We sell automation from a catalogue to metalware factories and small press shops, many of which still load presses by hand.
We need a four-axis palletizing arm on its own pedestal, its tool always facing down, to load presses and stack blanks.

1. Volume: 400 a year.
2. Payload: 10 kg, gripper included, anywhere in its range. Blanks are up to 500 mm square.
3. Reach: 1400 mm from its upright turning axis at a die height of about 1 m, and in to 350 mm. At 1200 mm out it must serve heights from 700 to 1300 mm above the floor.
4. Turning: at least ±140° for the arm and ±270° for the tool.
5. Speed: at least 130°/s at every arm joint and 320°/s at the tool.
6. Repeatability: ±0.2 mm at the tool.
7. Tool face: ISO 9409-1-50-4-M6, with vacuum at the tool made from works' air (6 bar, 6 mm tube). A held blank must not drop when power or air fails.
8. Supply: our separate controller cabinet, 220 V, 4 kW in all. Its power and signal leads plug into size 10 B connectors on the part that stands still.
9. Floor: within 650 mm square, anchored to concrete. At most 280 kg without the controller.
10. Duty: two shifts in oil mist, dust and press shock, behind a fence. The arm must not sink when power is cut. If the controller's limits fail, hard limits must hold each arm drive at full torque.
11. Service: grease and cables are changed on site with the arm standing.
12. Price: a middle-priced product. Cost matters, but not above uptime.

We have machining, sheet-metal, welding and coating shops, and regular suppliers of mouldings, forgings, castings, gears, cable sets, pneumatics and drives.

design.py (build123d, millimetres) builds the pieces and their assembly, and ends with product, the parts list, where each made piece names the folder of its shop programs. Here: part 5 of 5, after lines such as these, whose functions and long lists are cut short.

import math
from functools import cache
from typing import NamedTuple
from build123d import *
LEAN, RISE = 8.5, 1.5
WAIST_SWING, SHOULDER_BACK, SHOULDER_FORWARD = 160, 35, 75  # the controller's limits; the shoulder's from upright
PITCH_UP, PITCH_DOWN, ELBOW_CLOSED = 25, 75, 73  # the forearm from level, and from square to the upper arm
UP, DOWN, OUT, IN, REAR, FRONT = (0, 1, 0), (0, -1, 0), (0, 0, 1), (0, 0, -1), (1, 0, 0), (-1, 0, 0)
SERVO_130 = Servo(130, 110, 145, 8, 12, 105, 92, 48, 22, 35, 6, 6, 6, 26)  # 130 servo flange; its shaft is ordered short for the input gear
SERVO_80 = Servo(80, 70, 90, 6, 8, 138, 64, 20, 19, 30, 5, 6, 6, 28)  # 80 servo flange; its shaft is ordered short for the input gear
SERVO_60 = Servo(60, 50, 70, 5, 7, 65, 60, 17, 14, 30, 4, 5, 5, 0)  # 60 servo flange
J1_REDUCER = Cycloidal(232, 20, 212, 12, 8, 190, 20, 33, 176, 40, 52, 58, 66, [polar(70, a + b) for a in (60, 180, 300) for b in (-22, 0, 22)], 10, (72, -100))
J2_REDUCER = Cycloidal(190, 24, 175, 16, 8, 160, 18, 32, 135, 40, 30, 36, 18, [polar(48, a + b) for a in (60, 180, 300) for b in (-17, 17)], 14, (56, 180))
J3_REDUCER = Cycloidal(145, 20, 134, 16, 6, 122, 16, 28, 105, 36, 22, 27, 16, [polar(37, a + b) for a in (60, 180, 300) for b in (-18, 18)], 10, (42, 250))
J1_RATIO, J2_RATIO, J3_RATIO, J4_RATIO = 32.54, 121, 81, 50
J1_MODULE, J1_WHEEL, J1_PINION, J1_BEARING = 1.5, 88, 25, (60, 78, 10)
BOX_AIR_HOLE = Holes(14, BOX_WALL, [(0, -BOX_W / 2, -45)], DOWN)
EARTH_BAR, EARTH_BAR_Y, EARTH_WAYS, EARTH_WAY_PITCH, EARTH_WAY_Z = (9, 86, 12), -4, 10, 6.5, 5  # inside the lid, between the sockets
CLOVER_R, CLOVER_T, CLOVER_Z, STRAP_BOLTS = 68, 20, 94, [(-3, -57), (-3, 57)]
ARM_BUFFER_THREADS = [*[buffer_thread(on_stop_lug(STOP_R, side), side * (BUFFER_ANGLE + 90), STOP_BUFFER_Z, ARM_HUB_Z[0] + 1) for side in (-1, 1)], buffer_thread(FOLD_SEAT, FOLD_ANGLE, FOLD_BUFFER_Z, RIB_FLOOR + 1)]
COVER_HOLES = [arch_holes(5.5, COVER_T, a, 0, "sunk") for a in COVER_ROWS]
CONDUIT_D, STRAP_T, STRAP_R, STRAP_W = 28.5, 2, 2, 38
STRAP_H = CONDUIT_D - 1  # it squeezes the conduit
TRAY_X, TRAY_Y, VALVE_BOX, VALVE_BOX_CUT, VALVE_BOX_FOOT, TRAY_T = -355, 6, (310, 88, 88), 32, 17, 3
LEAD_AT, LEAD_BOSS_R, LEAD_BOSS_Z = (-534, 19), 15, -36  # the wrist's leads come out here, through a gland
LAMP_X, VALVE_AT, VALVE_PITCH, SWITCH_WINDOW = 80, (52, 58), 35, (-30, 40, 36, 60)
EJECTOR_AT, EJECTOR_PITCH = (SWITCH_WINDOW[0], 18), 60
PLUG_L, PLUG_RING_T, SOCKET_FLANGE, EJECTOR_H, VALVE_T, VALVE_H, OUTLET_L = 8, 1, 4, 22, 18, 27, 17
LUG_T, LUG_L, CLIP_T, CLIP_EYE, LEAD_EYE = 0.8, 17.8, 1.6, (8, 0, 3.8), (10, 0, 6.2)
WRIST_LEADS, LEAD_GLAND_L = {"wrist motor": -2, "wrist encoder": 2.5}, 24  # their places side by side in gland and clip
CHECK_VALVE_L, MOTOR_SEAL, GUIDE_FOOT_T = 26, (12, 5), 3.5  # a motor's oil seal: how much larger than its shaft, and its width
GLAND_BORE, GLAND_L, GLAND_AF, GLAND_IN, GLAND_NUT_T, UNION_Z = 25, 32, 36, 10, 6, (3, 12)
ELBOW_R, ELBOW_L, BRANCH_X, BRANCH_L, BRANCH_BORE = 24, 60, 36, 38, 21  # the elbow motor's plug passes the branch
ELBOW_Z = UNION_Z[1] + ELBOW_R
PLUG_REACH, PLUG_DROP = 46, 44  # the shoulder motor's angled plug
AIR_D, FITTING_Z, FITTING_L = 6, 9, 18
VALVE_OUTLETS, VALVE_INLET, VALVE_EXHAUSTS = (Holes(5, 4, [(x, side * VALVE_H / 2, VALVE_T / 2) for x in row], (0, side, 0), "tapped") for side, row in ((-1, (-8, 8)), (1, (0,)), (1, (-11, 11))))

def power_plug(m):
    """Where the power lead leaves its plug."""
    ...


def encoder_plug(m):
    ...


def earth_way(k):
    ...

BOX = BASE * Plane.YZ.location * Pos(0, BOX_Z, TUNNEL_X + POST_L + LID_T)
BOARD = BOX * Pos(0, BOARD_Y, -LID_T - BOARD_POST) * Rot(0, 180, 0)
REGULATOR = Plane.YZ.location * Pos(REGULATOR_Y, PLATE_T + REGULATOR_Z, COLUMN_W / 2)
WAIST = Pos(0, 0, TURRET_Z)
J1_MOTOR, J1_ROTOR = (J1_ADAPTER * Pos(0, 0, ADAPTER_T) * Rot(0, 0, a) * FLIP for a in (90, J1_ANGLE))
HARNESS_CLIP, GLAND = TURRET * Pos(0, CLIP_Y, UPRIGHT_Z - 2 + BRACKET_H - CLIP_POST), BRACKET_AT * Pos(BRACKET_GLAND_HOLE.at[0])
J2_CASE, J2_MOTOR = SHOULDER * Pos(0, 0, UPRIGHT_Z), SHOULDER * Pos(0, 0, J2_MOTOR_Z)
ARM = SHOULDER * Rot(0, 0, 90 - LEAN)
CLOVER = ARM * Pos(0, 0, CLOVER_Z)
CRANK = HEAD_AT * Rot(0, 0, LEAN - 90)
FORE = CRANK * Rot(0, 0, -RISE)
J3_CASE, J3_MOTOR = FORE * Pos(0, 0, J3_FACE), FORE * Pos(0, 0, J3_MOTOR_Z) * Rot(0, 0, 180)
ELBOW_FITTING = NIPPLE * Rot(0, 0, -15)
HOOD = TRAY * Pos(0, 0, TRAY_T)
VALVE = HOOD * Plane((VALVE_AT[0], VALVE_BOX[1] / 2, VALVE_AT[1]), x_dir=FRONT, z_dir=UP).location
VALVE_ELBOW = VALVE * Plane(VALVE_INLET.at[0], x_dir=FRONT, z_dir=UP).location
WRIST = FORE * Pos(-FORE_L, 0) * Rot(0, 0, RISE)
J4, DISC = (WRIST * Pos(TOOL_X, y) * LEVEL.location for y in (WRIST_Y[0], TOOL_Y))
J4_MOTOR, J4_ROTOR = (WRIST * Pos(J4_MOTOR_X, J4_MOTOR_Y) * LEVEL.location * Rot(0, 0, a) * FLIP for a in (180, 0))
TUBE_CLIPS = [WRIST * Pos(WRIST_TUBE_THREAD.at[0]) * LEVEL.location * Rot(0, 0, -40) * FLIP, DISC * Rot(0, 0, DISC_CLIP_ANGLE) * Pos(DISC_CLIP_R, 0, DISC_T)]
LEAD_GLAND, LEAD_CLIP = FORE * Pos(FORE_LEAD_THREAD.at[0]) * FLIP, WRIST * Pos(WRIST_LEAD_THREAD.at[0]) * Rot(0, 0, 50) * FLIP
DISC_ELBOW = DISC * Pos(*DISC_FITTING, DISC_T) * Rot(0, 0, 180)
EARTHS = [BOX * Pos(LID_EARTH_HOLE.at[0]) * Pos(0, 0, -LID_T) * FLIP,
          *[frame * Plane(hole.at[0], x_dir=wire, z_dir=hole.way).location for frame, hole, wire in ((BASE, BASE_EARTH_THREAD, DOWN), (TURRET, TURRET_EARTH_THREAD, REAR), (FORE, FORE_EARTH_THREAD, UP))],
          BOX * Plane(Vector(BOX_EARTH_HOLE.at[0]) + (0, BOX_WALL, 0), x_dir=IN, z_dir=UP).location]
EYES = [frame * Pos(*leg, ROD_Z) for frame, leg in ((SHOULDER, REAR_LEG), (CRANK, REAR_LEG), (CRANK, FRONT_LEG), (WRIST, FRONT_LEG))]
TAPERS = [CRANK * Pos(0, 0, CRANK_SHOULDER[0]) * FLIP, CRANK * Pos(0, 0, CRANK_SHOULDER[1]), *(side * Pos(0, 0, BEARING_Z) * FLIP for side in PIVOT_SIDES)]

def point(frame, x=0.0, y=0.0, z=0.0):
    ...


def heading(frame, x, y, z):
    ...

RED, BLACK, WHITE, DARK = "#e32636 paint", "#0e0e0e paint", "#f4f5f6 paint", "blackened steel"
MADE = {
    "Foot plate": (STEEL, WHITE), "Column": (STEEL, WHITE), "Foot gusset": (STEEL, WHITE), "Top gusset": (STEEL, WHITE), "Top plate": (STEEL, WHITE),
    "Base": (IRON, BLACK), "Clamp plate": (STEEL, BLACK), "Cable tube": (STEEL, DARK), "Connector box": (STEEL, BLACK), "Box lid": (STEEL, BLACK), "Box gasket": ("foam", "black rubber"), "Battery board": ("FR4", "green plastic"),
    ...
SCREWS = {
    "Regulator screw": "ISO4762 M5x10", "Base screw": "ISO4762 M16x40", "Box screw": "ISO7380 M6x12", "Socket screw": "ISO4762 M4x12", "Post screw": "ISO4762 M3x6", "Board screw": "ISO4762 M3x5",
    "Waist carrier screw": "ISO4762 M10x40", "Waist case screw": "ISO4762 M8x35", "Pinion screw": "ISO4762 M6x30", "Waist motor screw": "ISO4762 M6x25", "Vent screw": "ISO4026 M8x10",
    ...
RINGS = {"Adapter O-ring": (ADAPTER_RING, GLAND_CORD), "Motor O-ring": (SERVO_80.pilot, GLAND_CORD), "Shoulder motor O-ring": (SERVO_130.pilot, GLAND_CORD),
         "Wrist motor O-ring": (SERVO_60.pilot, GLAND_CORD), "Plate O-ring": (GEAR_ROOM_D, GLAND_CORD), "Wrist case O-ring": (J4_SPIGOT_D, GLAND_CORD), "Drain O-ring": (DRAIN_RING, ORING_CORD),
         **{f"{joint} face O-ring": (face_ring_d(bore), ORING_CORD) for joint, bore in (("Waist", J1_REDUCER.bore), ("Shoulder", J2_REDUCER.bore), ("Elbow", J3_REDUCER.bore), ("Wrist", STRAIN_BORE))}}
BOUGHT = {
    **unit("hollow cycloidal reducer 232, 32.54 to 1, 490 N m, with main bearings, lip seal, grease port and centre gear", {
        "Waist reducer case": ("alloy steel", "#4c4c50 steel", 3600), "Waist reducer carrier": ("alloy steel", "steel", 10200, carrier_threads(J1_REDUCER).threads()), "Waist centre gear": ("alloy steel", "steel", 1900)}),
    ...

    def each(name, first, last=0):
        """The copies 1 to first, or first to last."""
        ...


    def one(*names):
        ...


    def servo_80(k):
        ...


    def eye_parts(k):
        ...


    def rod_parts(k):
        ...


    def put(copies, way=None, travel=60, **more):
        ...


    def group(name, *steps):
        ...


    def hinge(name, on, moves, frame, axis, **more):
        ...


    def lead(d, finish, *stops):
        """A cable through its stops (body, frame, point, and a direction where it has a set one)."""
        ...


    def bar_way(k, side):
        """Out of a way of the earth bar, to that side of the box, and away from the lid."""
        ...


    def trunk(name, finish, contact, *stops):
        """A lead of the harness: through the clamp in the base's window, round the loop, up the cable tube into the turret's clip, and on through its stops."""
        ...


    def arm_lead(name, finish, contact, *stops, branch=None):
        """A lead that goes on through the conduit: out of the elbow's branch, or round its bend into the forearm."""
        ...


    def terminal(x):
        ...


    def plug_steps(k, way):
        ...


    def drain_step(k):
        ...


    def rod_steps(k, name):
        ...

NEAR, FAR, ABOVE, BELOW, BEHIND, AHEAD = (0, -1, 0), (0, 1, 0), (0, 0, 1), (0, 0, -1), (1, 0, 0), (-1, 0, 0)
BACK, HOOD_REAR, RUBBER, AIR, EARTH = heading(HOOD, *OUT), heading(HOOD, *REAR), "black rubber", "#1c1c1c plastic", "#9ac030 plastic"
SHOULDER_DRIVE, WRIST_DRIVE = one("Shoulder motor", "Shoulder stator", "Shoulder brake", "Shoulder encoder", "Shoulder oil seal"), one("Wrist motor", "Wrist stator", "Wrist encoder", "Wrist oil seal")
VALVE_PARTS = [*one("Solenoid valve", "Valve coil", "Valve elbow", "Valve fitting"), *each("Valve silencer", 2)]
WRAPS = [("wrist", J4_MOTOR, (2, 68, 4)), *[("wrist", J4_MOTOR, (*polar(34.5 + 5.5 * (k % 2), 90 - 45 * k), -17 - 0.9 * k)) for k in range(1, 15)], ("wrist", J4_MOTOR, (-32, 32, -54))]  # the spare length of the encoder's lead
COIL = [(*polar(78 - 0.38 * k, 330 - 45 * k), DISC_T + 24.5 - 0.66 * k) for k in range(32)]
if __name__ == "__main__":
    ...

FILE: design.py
    MOTOR_CONTACTS = {"wrist motor": (-50, -30), "shoulder motor": (-38, -22), "elbow motor": (-52, -12), "waist motor": (-40, -6)}
    CONDUIT = lead(CONDUIT_D, "#1a1a1a plastic", *[("turret", GLAND, (0, 0, z), OUT) for z in (GLAND_L - 16, GLAND_L)], ("turret", WAIST, (-16, -154, 156)), ("upper arm", ARM, (-100, -56, 176)),
                   ("upper arm", CLOVER, (-8, 0, CLOVER_T + STRAP_H / 2), REAR), ("upper arm", ARM, (170, 0, 138)),
                   ("upper arm", ARM, (400, 0, 130)), ("upper arm", ARM, (480, 0, 152)), ("upper arm", ARM, (565, 0, 181)), ("crank", CRANK, (50, 122, 181)), ("crank", CRANK, (62, 168, 130)), ("forearm", FORE, (64, 158, 8)),
                   ("forearm", FORE, (38, 132, -100)), ("forearm", FORE, (-36, 88, -98)), ("forearm", ELBOW_FITTING, (ELBOW_L - 14, 0, ELBOW_Z), FRONT))  # the corrugated conduit, slack below the hub for the shoulder and beyond the crank for the elbow
    WRAP_IN, WRAP_OUT = (-144, 41, 16), (VALVE_BOX[0] / 2 - 14, -24, 20)
    product = {
        "name": "Four-axis parallelogram press-tending and palletizing arm, 1400 mm, 10 kg",
        "yearly": 400,
        "pieces": {**{name: {"folder": name.lower().replace(" ", "_"), "material": material, "finish": finish} for name, (material, finish) in MADE.items()},
                   **{name: {"bought": size, "finish": DARK} for name, size in SCREWS.items()},
                   **{name: {"bought": f"ORING {bore:g}x{cord:g}", "material": "rubber NBR", "finish": RUBBER} for name, (bore, cord) in RINGS.items()}, **BOUGHT},
        "bodies": {
            "base": one("Foot plate", "Base"),
            "turret": [*one("Turret", "Waist reducer case", "Waist O-ring", "Centre bearing outer ring", "Tube seal", "Motor adapter", "Shoulder reducer case", "Shoulder O-ring", "Stop block", "Anchor bracket"),
                       *one("Adapter O-ring", "Motor O-ring", "Shoulder motor O-ring"), *each("Plug ring", 2), "Earth lug-3", "Earth screw-2",
                       *servo_80(1), *SHOULDER_DRIVE, *each("Waist case screw", J1_REDUCER.count), *each("Waist motor screw", 4), *each("Grease plug", 2), *each("Vent screw", 4), *each("Shoulder case screw", J2_REDUCER.count),
                       *each("Shoulder motor screw", 4), *each("Stop screw", 2), *each("Anchor screw", 4), *eye_parts(1), *each("Pin screw", 3),
                       *each("Stop dowel", 2), *one("Anchor dowel", "Anchor diamond pin"), *each("Anchor washer", 4), *each("Waist buffer", 2),
                       *one("Harness bracket", "Clip post", "Harness clip", "Harness clip screw", "Conduit gland"), "Conduit nut-2", *each("Bracket screw", 3)],
            "centre gear": one("Waist centre gear", "Centre bearing inner ring"),
            "waist rotor": one("Rotor 1 kW", "Waist pinion", "Pinion screw"),
            "shoulder rotor": [*one("Shoulder rotor", "Shoulder input gear"), "Pinion screw-2"],
            "upper arm": [*one("Upper arm", "Shoulder reducer carrier", "Clover plate", "Conduit strap", "Arm cover", "Elbow reducer carrier", "Crank journal", "Preload screw"), "Pin washer-5",
                          *one("Shoulder face O-ring", "Elbow face O-ring", "Crank spacer", "Crank shim"), *each("Arm buffer", 3), *each("Hub screw", 6), *each("Strap screw", 2), *each("Cover screw", 6), *each("Journal screw", 6), *each("Taper bearing cone", 2),
                          *each("Drain plug", 2, 3), *each("Drain O-ring", 2, 3)],
            "crank": [*one("Bell crank", "Pivot seal", "Pivot cap"), *each("Taper bearing cup", 2), *each("Cap screw", 3), *eye_parts(2), *eye_parts(3), *each("Long pin screw", 6)],
            "rear rod": ["Rear rod-1", *rod_parts(1)],
            "upper rod": ["Upper rod-1", *rod_parts(2)],
            "forearm": [*one("Forearm", "Elbow reducer case", "Elbow O-ring", "Front hatch", "Rear hatch", "Conduit elbow", "Conduit nipple", "Conduit nut", "Valve tray", "Vacuum ejector", "Valve box", "Air grommet",
                             "Signal lamp", "Lamp cap", "Lamp nut", "Lead grommet", "Lead gland", "Check valve", "Terminal strip", "Wrist pin"), *servo_80(2), "Motor O-ring-2", "Earth lug-4", "Earth screw-3", *each("Grease plug", 3, 4), *each("Plug ring", 3, 4), *each("Elbow case screw", J3_REDUCER.count), *each("Elbow motor screw", 4), *each("Hatch screw", 8),
                        *each("Ejector screw", 2), *each("Terminal screw", 2), *each("Tray screw", 4), *each("Valve screw", 2), *each("Valve nut", 2), *VALVE_PARTS,
                        *each("Pivot spacer", 2), *each("Taper bearing cone", 3, 4), *each("Pin washer", 6, 7), *each("Pivot screw", 2)],
            "elbow rotor": ["Rotor 1 kW-2", "Elbow input gear-1", "Pinion screw-3"],
            "wrist": [*one("Wrist housing", "Bearing plate", "Wrist reducer case", "Tube clip", "Clip screw", "Lead clip"), "Clip screw-3", *WRIST_DRIVE, *each("Pivot shim", 2), *each("Taper bearing cup", 3, 4), *each("Pivot seal", 2, 3), *each("Pivot cap", 2, 3), *each("Cap screw", 4, 9),
                      *eye_parts(4), *each("Pin screw", 4, 6), *each("Wrist motor screw", 4), *each("Input bearing outer ring", 2), *each("Wrist case screw", 6),
                      *one("Pitch stop pin", "Pitch stop sleeve", "Wrist motor O-ring", "Plate O-ring", "Wrist case O-ring"), "Grease plug-5", "Plug ring-5", "Vent screw-5"],
            "wrist rotor": one("Wrist rotor", "Motor gear", "Motor gear washer", "Motor gear screw"),
            "wave generator": [*one("Gear shaft", "Bearing spacer", "Shaft key", "Wave generator", "Generator washer", "Generator screw"), *each("Input bearing inner ring", 2)],
            "flange": [*one("Wrist reducer output", "Wrist face O-ring", "Tool disc", "Disc fitting"), "Tube clip-2", "Clip screw-2", *each("Disc screw", 8)]},
        "joins": [
            ["Column-1", "Foot plate-1", "weld"], ["Top plate-1", "Column-1", "weld"],  # MAG fillet welds
            *[[gusset, other, "weld"] for name, end in (("Foot gusset", "Foot plate-1"), ("Top gusset", "Top plate-1")) for gusset in each(name, 4) for other in ("Column-1", end)],
            *[[pin, "Top plate-1", "press"] for pin in one("Base dowel", "Diamond pin")], *[[pin, "Turret-1", "press"] for pin in each("Stop dowel", 2) + one("Anchor dowel", "Anchor diamond pin")],
            ["Pitch stop pin-1", "Wrist housing-1", "press"], ["Pitch stop sleeve-1", "Pitch stop pin-1", "press"],
            *[[rubber, "Valve box-1", "snap"] for rubber in one("Lead grommet", "Air grommet")],
            ["Tube bush-1", "Cable tube-1", "press"], ["Tube seal-1", "Turret-1", "press"], ["Centre bearing inner ring-1", "Waist centre gear-1", "press"],
            *[[part, housing, "press"] for housing, parts in (("Bell crank-1", ["Pivot seal-1", *each("Taper bearing cup", 2)]), ("Wrist housing-1", each("Pivot seal", 2, 3))) for part in parts],
            *[[inner, "Gear shaft-1", "press"] for inner in each("Input bearing inner ring", 2)]],
        "joints": [
            hinge("waist", "base", "turret", WAIST, ABOVE, range=[-WAIST_SWING, WAIST_SWING]),
            hinge("shoulder", "turret", "upper arm", J2_CASE, NEAR, range=[LEAN - SHOULDER_BACK, LEAN + SHOULDER_FORWARD]),
            # The controller keeps two limits at once: the elbow closes 73 from square at most, and the forearm stays between 75 below and 25 above level.
            # A buffer stands behind each: the elbow's on the upper arm, the forearm's in the wrist's fork, 27 short of the upper parallelogram's dead point.
            # So the elbow opens fully only with the arm right forward. With the arm right back and the elbow closed, the tool is 380 from the waist axis.
            hinge("elbow", "upper arm", "forearm", J3_CASE, FAR, range=[LEAN - RISE - ELBOW_CLOSED, LEAN - RISE + SHOULDER_FORWARD + PITCH_UP]),
            hinge("wrist pivot", "forearm", "wrist", WRIST, NEAR),
            hinge("flange", "wrist", "flange", DISC, ABOVE, range=[-300, 300]),
            hinge("crank", "upper arm", "crank", TAPERS[0], NEAR),
            hinge("rear rod", "turret", "rear rod", EYES[0], NEAR),  # all four rod eyes are balls, which only swing in the rods' plane
            hinge("upper rod", "crank", "upper rod", EYES[2], NEAR),
            hinge("centre gear", "turret", "centre gear", WAIST, ABOVE),
            hinge("waist rotor", "turret", "waist rotor", J1_ROTOR, ABOVE),
            hinge("shoulder rotor", "turret", "shoulder rotor", J2_MOTOR, NEAR),
            hinge("elbow rotor", "forearm", "elbow rotor", J3_MOTOR, FAR),
            hinge("wave generator", "wrist", "wave generator", J4, ABOVE),
            hinge("wrist rotor", "wrist", "wrist rotor", J4_ROTOR, ABOVE)],
        "loops": [{"between": ["rear rod", "crank"], "at": point(EYES[1]), "axis": list(NEAR)}, {"between": ["upper rod", "wrist"], "at": point(EYES[3]), "axis": list(NEAR)}],
        "couples": [
            {"follows": "centre gear", "drive": "waist", "ratio": -J1_RATIO, "between": ["Waist centre gear-1", "Waist reducer carrier-1"], "unit": True},
            {"follows": "waist rotor", "drive": "centre gear", "ratio": -J1_WHEEL / J1_PINION, "between": ["Waist pinion-1", "Waist centre gear-1"]},
            {"follows": "shoulder rotor", "drive": "shoulder", "ratio": J2_RATIO, "between": ["Shoulder input gear-1", "Shoulder reducer carrier-1"], "unit": True},
            {"follows": "elbow rotor", "drive": "elbow", "ratio": -J3_RATIO, "between": ["Elbow input gear-1", "Elbow reducer carrier-1"], "unit": True},
            {"follows": "wave generator", "drive": "flange", "ratio": -J4_RATIO, "between": ["Wave generator-1", "Wrist reducer output-1"], "unit": True},
            {"follows": "wrist rotor", "drive": "wave generator", "ratio": -1, "between": ["Motor gear-1", "Gear shaft-1"]}],
        # Rated: the motor's torque x ratio x 0.8, or the reducer's rating where that is less.
        "drives": [
            {"joint": "waist", "by": ["Stator 1 kW-1", "Rotor 1 kW-1"], "rated": 290, "peak": 870, "speed": 152.5, "brake": True},
            {"joint": "shoulder", "by": ["Shoulder stator-1", "Shoulder rotor-1"], "rated": 412, "peak": 1030, "speed": 148.7, "brake": True},
            {"joint": "elbow", "by": ["Stator 1 kW-2", "Rotor 1 kW-2"], "rated": 167, "peak": 410, "speed": 191.4, "brake": True},
            {"joint": "flange", "by": ["Wrist stator-1", "Wrist rotor-1"], "rated": 39, "peak": 98, "speed": 360, "brake": False}],
        "tools": [{"on": "Tool disc-1", "at": point(DISC), "payload_kg": 10}],
        # The controller stands in a cabinet of its own, with the breaker, the contactor, the four drives that guard their motors against overload, the 24 V supply, the brake relays
        # and the two-channel stop and gate circuit that cuts the drives: the arm works behind a fence. The controller's leads and the works' air plug in on site.
        # Power socket, 12 contacts of 40 A: 220 V three-phase from the drives, and earth: waist 6 A (18 peak), shoulder 9 A (27), elbow 6 A (18), wrist 2.8 A (8.4).
        # Signal socket: 5 V 0.2 A and a data pair for each encoder; 24 V 0.5 A to each of the three brakes, whose pairs join the motors' leads in the box; 24 V 1 A for valve, lamp and vacuum switch, their two outputs and one input.
        # Earth: the bar in the lid has one conductor in each of its ten ways: the power socket's earth, the four motors' earth cores, and a wire of 2.5 mm2 to the lug of lid, box, base, turret and forearm.
        # The wrist is earthed through its motor's frame, which is screwed to a bare face.
        # Battery board: 3.6 V, 0.2 mA, to the four encoders' backup wires at the signal socket.
        # Air, 6 bar: at rest the valve feeds the ejector, so the blank stays held when the power fails. The coil blows the blank off.
        # When the air fails, the ejector's non-return valve shuts the nozzle's side, and the check valve the blow-off line: it needs 2 bar, so no vacuum can pull it open.
        # The leads are torsion-rated, and lie loose in a wrap-round braided sleeve from the base's clamp to the turret's clip
        # Those of the arm run on unbroken inside the conduit, from the gland on the turret to the elbow on the forearm.
        # They are changed with the robot standing: clamp, clips, sleeve and the wrist's gland open, and the plugs pass every other way one at a time, the shoulder's without its angled shell.
        # The wrist's leads are gripped by that gland and by a clip on the wrist; between the two hangs a loop of 175, whose ends are never more than 145 apart.
        "cables": [
            trunk("waist motor", RUBBER, MOTOR_CONTACTS["waist motor"], *[("turret", WAIST, p) for p in ((11, 38, 168), (34, 114, 172), (66, 144, 212))], ("turret", J1_MOTOR, power_plug(SERVO_80), FRONT)),
            trunk("waist encoder", RUBBER, (34, -10), ("turret", WAIST, (12, 30, 172)), ("turret", WAIST, (34, 92, 210)), ("turret", J1_MOTOR, Vector(encoder_plug(SERVO_80)) + (24, 8, 22), IN), ("turret", J1_MOTOR, encoder_plug(SERVO_80), FRONT)),
            trunk("shoulder motor", RUBBER, MOTOR_CONTACTS["shoulder motor"], ("turret", WAIST, (-4, 36, 160)), ("turret", WAIST, (8, 104, 190)), ("turret", J2_MOTOR, Vector(power_plug(SERVO_130)) + (PLUG_REACH, -PLUG_DROP, 0), UP)),
            trunk("shoulder encoder", RUBBER, (42, -12), ("turret", WAIST, (-14, 30, 156)), ("turret", WAIST, (-14, 150, 200)), ("turret", J2_MOTOR, Vector(encoder_plug(SERVO_130)) + (30, -30, 0), UP), ("turret", J2_MOTOR, encoder_plug(SERVO_130), FRONT)),
            trunk("turret earth", EARTH, 6, ("turret", WAIST, (-8, 18, 166)), ("turret", WAIST, (-45, 58, 204)), ("turret", EARTHS[2], (LUG_L, 0, 2.5), FRONT)),
            lead(AIR_D, "white plastic", ("base", REGULATOR, (26, -10, 26), REAR), ("base", REGULATOR, (56, 14, 40)), ("base", REGULATOR, (58, 110, 96)), ("base", BOX, Vector(BOX_AIR_HOLE.at[0]) - (0, 15, 0), UP)),  # regulator to the arm
            lead(3.5, EARTH, *bar_way(8, -1), ("base", BOX, (-31, 18, -36), FRONT), ("base", BOX, (-45, 18, -22), OUT), ("base", BOX, (-45, 18, -13), OUT)),  # the power socket's earth
            *[lead(2.5, EARTH, *bar_way(k, -1), ("base", BOX, ((x - 17) / 2, (y + EARTH_BAR_Y + earth_way(k)) / 2, -34)), ("base", BOX, (x, y, -20), OUT)) for k, (x, y) in enumerate(MOTOR_CONTACTS.values(), 2)],  # the earth cores, out of the motors' leads
            lead(3.5, EARTH, *bar_way(1, 1), ("base", BOX, (24, -43, -36)), ("base", BOX, (34, -58, -21), OUT), ("base", EARTHS[0], (LUG_L, 0, 2.5), FRONT)),  # earth of the lid
            lead(3.5, EARTH, *bar_way(9, -1), *[("base", BOX, p) for p in ((-38, 34, -45), (-66, 4, -41), (-65, -30, -62), (-64, 3, -83), (-55, 62, -84))], ("base", EARTHS[1], (LUG_L, 0, 2.5), FRONT)),  # earth of the base, as slack as the leads
            lead(3.5, EARTH, *bar_way(0, -1), *[("base", BOX, p) for p in ((-5, -41, -39), (52, -58, -54), (12, -57, -81), (-24, -66, -81))], ("base", EARTHS[4], (LUG_L, 0, 2.5), FRONT)),  # earth of the box, as slack
            *[lead(1.6, f"{colour} plastic", ("base", BOARD, (-38, y, 9), OUT), ("base", BOX, (40, 38 + y, -34)), ("base", BOX, (42, 16 + y, -13), OUT))
              for colour, y in (("red", 1.25), ("black", -1.25))],  # encoder backup, plus and minus
            CONDUIT,
            arm_lead("elbow motor", RUBBER, MOTOR_CONTACTS["elbow motor"], ("forearm", FORE, (-156, 36, -146)), ("forearm", J3_MOTOR, Vector(power_plug(SERVO_80)) + (56, -10, -2)), ("forearm", J3_MOTOR, power_plug(SERVO_80), FRONT), branch=(-1, -3)),
            arm_lead("elbow encoder", RUBBER, (50, -10), ("forearm", FORE, (-164, 28, -150)), ("forearm", J3_MOTOR, Vector(encoder_plug(SERVO_80)) + (66, -4, 4)), ("forearm", J3_MOTOR, encoder_plug(SERVO_80), FRONT), branch=(-1, 3.5)),
            arm_lead("forearm earth", EARTH, 7, ("forearm", FORE, (-143, 26, -130)), ("forearm", FORE, (-111, 18, -110)), ("forearm", FORE, (-65, 37, -64)), ("forearm", EARTHS[3], (LUG_L, 0, 2.5), FRONT), branch=(4, 1)),
            *[arm_lead(name, finish, contact, ("forearm", FORE, Vector(WRAP_IN) + (0, y, 0), OUT)) for name, finish, contact, y in (("valve box", RUBBER, (48, -24), -3), ("air", AIR, None, 2.5))],
            lead(11, "#b8b8bc plastic", ("forearm", FORE, WRAP_IN, OUT), ("forearm", FORE, (-142, 41, 32), OUT), ("forearm", FORE, (-147, 60, 62)), ("forearm", FORE, (-170, 91, 40)),
                 ("forearm", HOOD, (VALVE_BOX[0] / 2, *WRAP_OUT[1:]), FRONT), ("forearm", HOOD, WRAP_OUT, FRONT)),  # these two in a spiral wrap, up to the valve box
            lead(5, RUBBER, *[("forearm", HOOD, Vector(WRAP_OUT) + (x, 3, 0), FRONT) for x in (16, 0)], (*terminal(9)[:3], UP)),  # the valve box's lead
            lead(3, RUBBER, terminal(-22), ("forearm", HOOD, (62, -4, 5), FRONT), ("forearm", HOOD, (EJECTOR_AT[0] + 36, EJECTOR_AT[1] - 4, 12), FRONT)),  # vacuum switch
            lead(3, RUBBER, terminal(-3), ("forearm", HOOD, (96, -8, 20)), ("forearm", HOOD, (LAMP_X, 0, VALVE_BOX[2] - 34), OUT)),  # lamp
            lead(3, RUBBER, terminal(-9), ("forearm", HOOD, (70, -14, 6), FRONT), ("forearm", HOOD, (30, 8, 20)), ("forearm", HOOD, (6, 34, 20)), ("forearm", HOOD, (-16, 43, 19), UP), ("forearm", HOOD, (-8, 52, 13)),
                 ("forearm", VALVE, (47, -34, VALVE_T / 2), UP)),  # valve coil
            lead(AIR_D, AIR, ("forearm", HOOD, Vector(WRAP_OUT) - (0, 2.5, 0), FRONT), ("forearm", HOOD, (-57, -18, 34), FRONT),
                 *[("forearm", HOOD, p) for p in ((-83, 4, 25), (-65, 33, 11), (-38, 43, 18), (-26, 60, 44), (-11, 60, 76))], ("forearm", VALVE_ELBOW, (-FITTING_L, 0, FITTING_Z), REAR)),  # air to the valve
            *[lead(AIR_D, AIR, ("forearm", VALVE, Vector(port) - (0, length, 0), DOWN), *[("forearm", HOOD, p) for p in way], ("forearm", HOOD, (x, EJECTOR_AT[1] + 10, 14), DOWN))
              for port, length, x, way in zip(VALVE_OUTLETS.at, (OUTLET_L, CHECK_VALVE_L), (-29, -21), (((38, 68, -2), (-7, 72, 9), (-27, 43, 13)), ((27, 63, -7), (-2, 66, -3), (-18, 49, 12))))],  # valve to the ejector's nozzle, and check valve to its blow-off port
            lead(AIR_D, AIR, ("forearm", HOOD, (EJECTOR_AT[0] - 36, EJECTOR_AT[1], 12), FRONT), ("forearm", HOOD, (-110, 20, 15), FRONT), ("forearm", HOOD, (-134, 44, 16), UP), ("forearm", FORE, (-502, 44, -76)),
                 ("forearm", FORE, (-540, -8, -80)), ("wrist", WRIST, (10, -44, -86)), ("wrist", WRIST, (-14, -65, -76)), ("wrist", TUBE_CLIPS[0], CLIP_EYE, UP), ("wrist", WRIST, (-44, -82, -6)), *[("flange", DISC, p) for p in COIL],
                 ("flange", TUBE_CLIPS[1], CLIP_EYE, DOWN), ("flange", DISC_ELBOW, (-FITTING_L, 0, FITTING_Z), REAR)),  # vacuum to the disc
            *[arm_lead(name, RUBBER, contact, ("forearm", FORE, (-215, 24 + 2 * y, 0), FRONT), ("forearm", FORE, (LEAD_AT[0] + 29, LEAD_AT[1] - y, 5), FRONT), *[("forearm", LEAD_GLAND, (0, y, z), OUT) for z in (-GLAND_IN, LEAD_GLAND_L)],
                       ("forearm", FORE, (-554 + y, -y, -92)), ("wrist", WRIST, (-12, -46 - y, -92)), ("wrist", LEAD_CLIP, Vector(LEAD_EYE) - (y, 0, 0), DOWN), *spare,
                       ("wrist", J4_MOTOR, (0, 30, -100 - y)), ("wrist", J4_MOTOR, (42, 16, -107 - y)), ("wrist", J4_MOTOR, Vector(plug) + (21, 6, -18)), ("wrist", J4_MOTOR, plug, FRONT))
              for (name, y), contact, plug, spare in zip(WRIST_LEADS.items(), (MOTOR_CONTACTS["wrist motor"], (36, -24)), (power_plug(SERVO_60), encoder_plug(SERVO_60)),
                                                         ([("wrist", J4_MOTOR, (-2, 68, -6)), ("wrist", J4_MOTOR, (-14, 46, -56))], WRAPS))]],
        "order": [  # "opened": the O-ring is stretched over the spigot into its groove
            put("Foot plate-1"), put("Column-1", ABOVE), put(each("Foot gusset", 4), ABOVE), put(each("Top gusset", 4), ABOVE, 150), put("Top plate-1", ABOVE), put(one("Base dowel", "Diamond pin"), ABOVE),

            put(one("Filter regulator", "Regulator knob"), BEHIND), put(each("Regulator screw", 2), BEHIND, 70), put(each("Loop guide", 2), ABOVE), put(each("Guide screw", 2), ABOVE),
            group("centre gear", put("Waist centre gear-1"), put(one("Centre bearing inner ring", "Centre bearing outer ring"), ABOVE, 20)),  # each tight ring is pressed on by its own face
            group("waist reducer", put(one("Waist reducer case", "Waist reducer carrier")), put("@centre gear", ABOVE, 40), put("Waist O-ring-1", in_place="opened"), put(one("Waist face O-ring", "Drain O-ring"), BELOW, 10)),
            group("tube", put("Cable tube-1"), put("Tube bush-1", BELOW, 40)), group("foot", put("Base-1"), put("@tube", ABOVE), drain_step(1)),
            group("waist", put("Turret-1"), put("Waist buffer-1", NEAR, 20), put("Waist buffer-2", FAR, 20), put(each("Stop dowel", 2) + one("Anchor dowel", "Anchor diamond pin"), NEAR, 30), put("Tube seal-1", BELOW, 130), put("@waist reducer", BELOW, 120),
                  put(each("Waist case screw", J1_REDUCER.count), BELOW), put("@foot", BELOW, 170), put(each("Waist carrier screw", len(J1_REDUCER.bolts)), BELOW, 190)),
            put("@waist", ABOVE), put(each("Base screw", 4), ABOVE), *plug_steps(1, NEAR), *plug_steps(2, ABOVE), put(each("Vent screw", 3), ABOVE, 20), put("Vent screw-4", AHEAD, 20),
            group("bracket", put("Harness bracket-1"), put("Conduit gland-1", NEAR, 20), put("Conduit nut-2", FAR, 20), put("Clip post-1", FAR, 20), put("Bracket screw-3", NEAR, 20),
                  put("Harness clip-1", FAR, 20), put("Harness clip screw-1", FAR, 40)),
            put("@bracket", NEAR), put(each("Bracket screw", 2), NEAR, 30),
            group("adapter", put("Motor adapter-1"), put("Adapter O-ring-1", BELOW, 15)), put("@adapter", ABOVE, 20),
            group("waist drive", put([*servo_80(1), "Rotor 1 kW-1"]), put("Motor O-ring-1", BELOW), put("Waist pinion-1", BELOW), put("Pinion screw-1", BELOW)),
            put("@waist drive", ABOVE, 90), put(each("Waist motor screw", 4), ABOVE, 190),
            group("shoulder reducer", put(one("Shoulder reducer case", "Shoulder reducer carrier")), put("Shoulder O-ring-1", in_place="opened"), put(["Shoulder face O-ring-1", "Drain O-ring-2"], NEAR, 10)),
            put("@shoulder reducer", NEAR, 70), put(each("Shoulder case screw", J2_REDUCER.count), NEAR), put("Stop block-1", NEAR), put(each("Stop screw", 2), NEAR),
            group("shoulder drive", put([*SHOULDER_DRIVE, "Shoulder rotor-1"]), put("Shoulder motor O-ring-1", NEAR), put("Shoulder input gear-1", NEAR), put("Pinion screw-2", NEAR)),
            put("@shoulder drive", FAR, 80), put(each("Shoulder motor screw", 4), FAR, 180), put("Earth lug-3", FAR, 20), put("Earth screw-2", FAR, 20),
            group("anchor", put("Anchor bracket-1"), put("Rod pin-1", NEAR), put(each("Pin screw", 3), FAR)), put("@anchor", NEAR), put(each("Anchor washer", 4), NEAR, 20), put(each("Anchor screw", 4), NEAR, 80),
            group("arm", put("Upper arm-1"), *[put(f"Arm buffer-{k}", heading(ARM, *seat.way), 15) for k, seat in enumerate(ARM_BUFFER_THREADS, 1)], drain_step(2), drain_step(3)),
            put("@arm", NEAR), put("Clover plate-1", NEAR), put(each("Hub screw", 6), NEAR, 100),
            group("elbow reducer", put(one("Elbow reducer case", "Elbow reducer carrier")), put("Elbow O-ring-1", in_place="opened"), put(["Elbow face O-ring-1", "Drain O-ring-3"], NEAR, 10)),
            group("elbow drive", put([*servo_80(2), "Rotor 1 kW-2"]), put("Motor O-ring-2", NEAR), put("Elbow input gear-1", NEAR), put("Pinion screw-3", NEAR)),
            group("elbow", put("Forearm-1"), put("@elbow reducer", NEAR, 80), put(each("Elbow case screw", J3_REDUCER.count), NEAR), *plug_steps(3, FAR), *plug_steps(4, FAR),
                  put("@elbow drive", FAR, 80), put(each("Elbow motor screw", 4), FAR, 180), put("Earth lug-4", FAR, 20), put("Earth screw-3", FAR, 20)),
            put("@elbow", FAR), put("Crank journal-1", NEAR), put(each("Journal screw", 6), NEAR, 90),
            group("gear shaft", put("Gear shaft-1"), put(["Input bearing inner ring-2", "Input bearing outer ring-2"], BELOW, 40), put("Bearing spacer-1", BELOW, 30)),
            group("wrist gear", put("Bearing plate-1"), put("@gear shaft", ABOVE), put(["Input bearing inner ring-1", "Input bearing outer ring-1"], BELOW, 30), put("Plate O-ring-1", ABOVE), put("Wrist case O-ring-1", BELOW, 10),
                  put("Shaft key-1", path=[[5, 0, 0], [0, 0, -30]]), put(one("Wrist reducer case", "Wrist reducer output", "Wave generator"), BELOW, 30),
                  put("Generator washer-1", BELOW, 40), put("Generator screw-1", BELOW, 45)),
            group("wrist drive", put([*WRIST_DRIVE, "Wrist rotor-1"]), put("Wrist motor O-ring-1", BELOW, 40), put("Motor gear-1", BELOW, 30), put("Motor gear washer-1", BELOW, 20), put("Motor gear screw-1", BELOW, 30)),
            group("disc", put("Tool disc-1"), put("Disc fitting-1", ABOVE, 10), put("Tube clip-2", ABOVE, 10), put("Clip screw-2", ABOVE, 20)),
            group("wrist", put("Wrist housing-1"), put("@wrist gear", BELOW), put(each("Wrist case screw", 6), BELOW), put("@wrist drive", ABOVE, 210), put(each("Wrist motor screw", 4), ABOVE, 110),
                  put("Pitch stop sleeve-1", BEHIND, 90), put("Pitch stop pin-1", FAR, 130), *plug_steps(5, FAR), put("Vent screw-5", FAR, 20),
                  put("Tube clip-1", BELOW, 20), put("Clip screw-1", BELOW, 20), put("Lead clip-1", FAR, 20), put("Clip screw-3", FAR, 20),
                  put("Wrist face O-ring-1", BELOW, 10), put("@disc", BELOW, 30), put(each("Disc screw", 8), BELOW, 30), put("Rod pin-4", NEAR, 20), put(each("Pin screw", 4, 6), FAR, 40)),
            put("@wrist", AHEAD, 100), put("Wrist pin-1", NEAR, 140),  # the seals are driven by a stepped drift that stops on the cheek
            *[step for k, way in ((1, NEAR), (2, FAR)) for step in (
                put(f"Pivot spacer-{k}", way), put(f"Pivot seal-{k + 1}", way), put([f"Taper bearing cup-{k + 2}", f"Taper bearing cone-{k + 2}"], way), put(f"Pin washer-{k + 5}", way), put(f"Pivot screw-{k}", way),
                put(f"Pivot shim-{k}", way), put(f"Pivot cap-{k + 1}", way), put(each("Cap screw", 3 * k + 1, 3 * k + 3), way))],
            rod_steps(1, "Rear rod"), rod_steps(2, "Upper rod"), put("@rear rod", NEAR, 30), put("@upper rod", NEAR, 30), put(["Pin washer-1", "Pin washer-4"], NEAR), put(["Eye screw-1", "Eye screw-4"], NEAR),
            put(each("Rod pin", 2, 3), NEAR, 30), put(each("Pin washer", 2, 3), FAR, 15), put(each("Eye screw", 2, 3), FAR, 25),
            # The rods lean aside on their balls while the crank slides on and its shim is picked; then each rod's pin is swung into its seat and screwed.
            group("crank", put("Bell crank-1"), put("Taper bearing cup-1", FAR), put("Taper bearing cup-2", NEAR), put("Taper bearing cone-1", FAR), put("Pivot seal-1", FAR)),
            put("@crank", NEAR, 100), put("Crank spacer-1", NEAR), put("Crank shim-1", NEAR), put("Taper bearing cone-2", NEAR), put("Pin washer-5", NEAR), put("Preload screw-1", NEAR), put("Pivot cap-1", NEAR), put(each("Cap screw", 3), NEAR),
            put(each("Long pin screw", 6), NEAR),
            put("Conduit strap-1", NEAR), put(each("Strap screw", 2), NEAR), put("Arm cover-1", NEAR),
            *[put(each("Cover screw", 2 * k + 1, 2 * k + 2), heading(ARM, *row.way), 30) for k, row in enumerate(COVER_HOLES)],
            group("hatch", put("Rear hatch-1"), put("Conduit nipple-1", FAR), put("Conduit nut-1", NEAR)), put("@hatch", FAR), put("Lead gland-1", FAR, 20), put("Front hatch-1", FAR), put(each("Hatch screw", 8), FAR),
            put("Conduit elbow-1", FAR, 20),
            group("tray", put("Valve tray-1"), put(one("Vacuum ejector", "Terminal strip"), BACK), put(each("Ejector screw", 2) + each("Terminal screw", 2), BACK, 80)), put("@tray", BACK),
            group("valve", put(VALVE_PARTS), put("Check valve-1", heading(VALVE, *DOWN), 15)),
            group("hood", put("Valve box-1"), put(one("Signal lamp", "Lamp cap"), BACK), put("Lamp nut-1", heading(HOOD, *IN), 100), put("@valve", FAR), put(each("Valve screw", 2), FAR),
                  put(each("Valve nut", 2), NEAR, 12), put("Air grommet-1", FAR, 10), put("Lead grommet-1", HOOD_REAR, 10)),
            put("@hood", BACK, 100), put(each("Tray screw", 4), BACK, 30),
            group("box", put("Connector box-1"), put("Air bulkhead-1", BELOW), put("Bulkhead nut-1", ABOVE, 20), put("Earth stud-2", BELOW), put("Earth lug-5", ABOVE, 20), put("Earth nut-2", ABOVE, 20)),
            group("lid", put("Box lid-1"), put(one("Power socket", "Signal socket"), BEHIND), put(each("Socket screw", 8), BEHIND), put(each("Socket nut", 8), AHEAD, 20), put("Earth stud-1", BEHIND),
                  put("Earth lug-1", AHEAD, 20), put("Earth nut-1", AHEAD, 20), put("Earth bar-1", AHEAD, 20), put(each("Bar screw", 2), BEHIND),
                  put(each("Board post", 2), AHEAD, 20), put(each("Post screw", 2), BEHIND), put("Battery board-1", AHEAD, 30), put(each("Board screw", 2), AHEAD, 30)),
            # The harness goes in now, plugs first: through the base's window, up the cable tube and on to the motors. Its loop is pushed into the guides, and the window closed round it.
            group("clamp", put("Harness clamp-1"), put("Clamp plate-1", FAR, 40), put("Clamp plate-2", NEAR, 40)), put("@clamp", BEHIND, 30), put(each("Clamp screw", 4), BEHIND, 30),
            put("Earth lug-2", BEHIND), put("Earth screw-1", BEHIND), put(each("Box post", 4), BEHIND), put("Box gasket-1", BEHIND, 100), put("@box", BEHIND, 100), put("Box gasket-2", BEHIND, 20),
            put("@lid", BEHIND), put(each("Box screw", 4), BEHIND)],
        "show": [{"move": {"waist": -70, "shoulder": 52, "elbow": 30}, "seconds": 1.4}, {"move": {"shoulder": 18, "elbow": 18}, "seconds": 0.8}, {"move": {"waist": 95, "flange": -165}, "seconds": 1.6},
                 {"move": {"shoulder": 62, "elbow": 18}, "seconds": 0.9}, {"move": {"waist": 0, "shoulder": 0, "elbow": 0, "flange": 0}, "seconds": 1.4}],
        "stands": False, "mounted": ["Foot plate-1"],
        "spec": {"grams": 240000,
                 "volts": 220, "watts": 4000, "mates": [["Tool disc-1", "PCD 50"]], "loads": [{"on": "Tool disc-1", "newtons": 100, "way": list(BELOW)}]}}
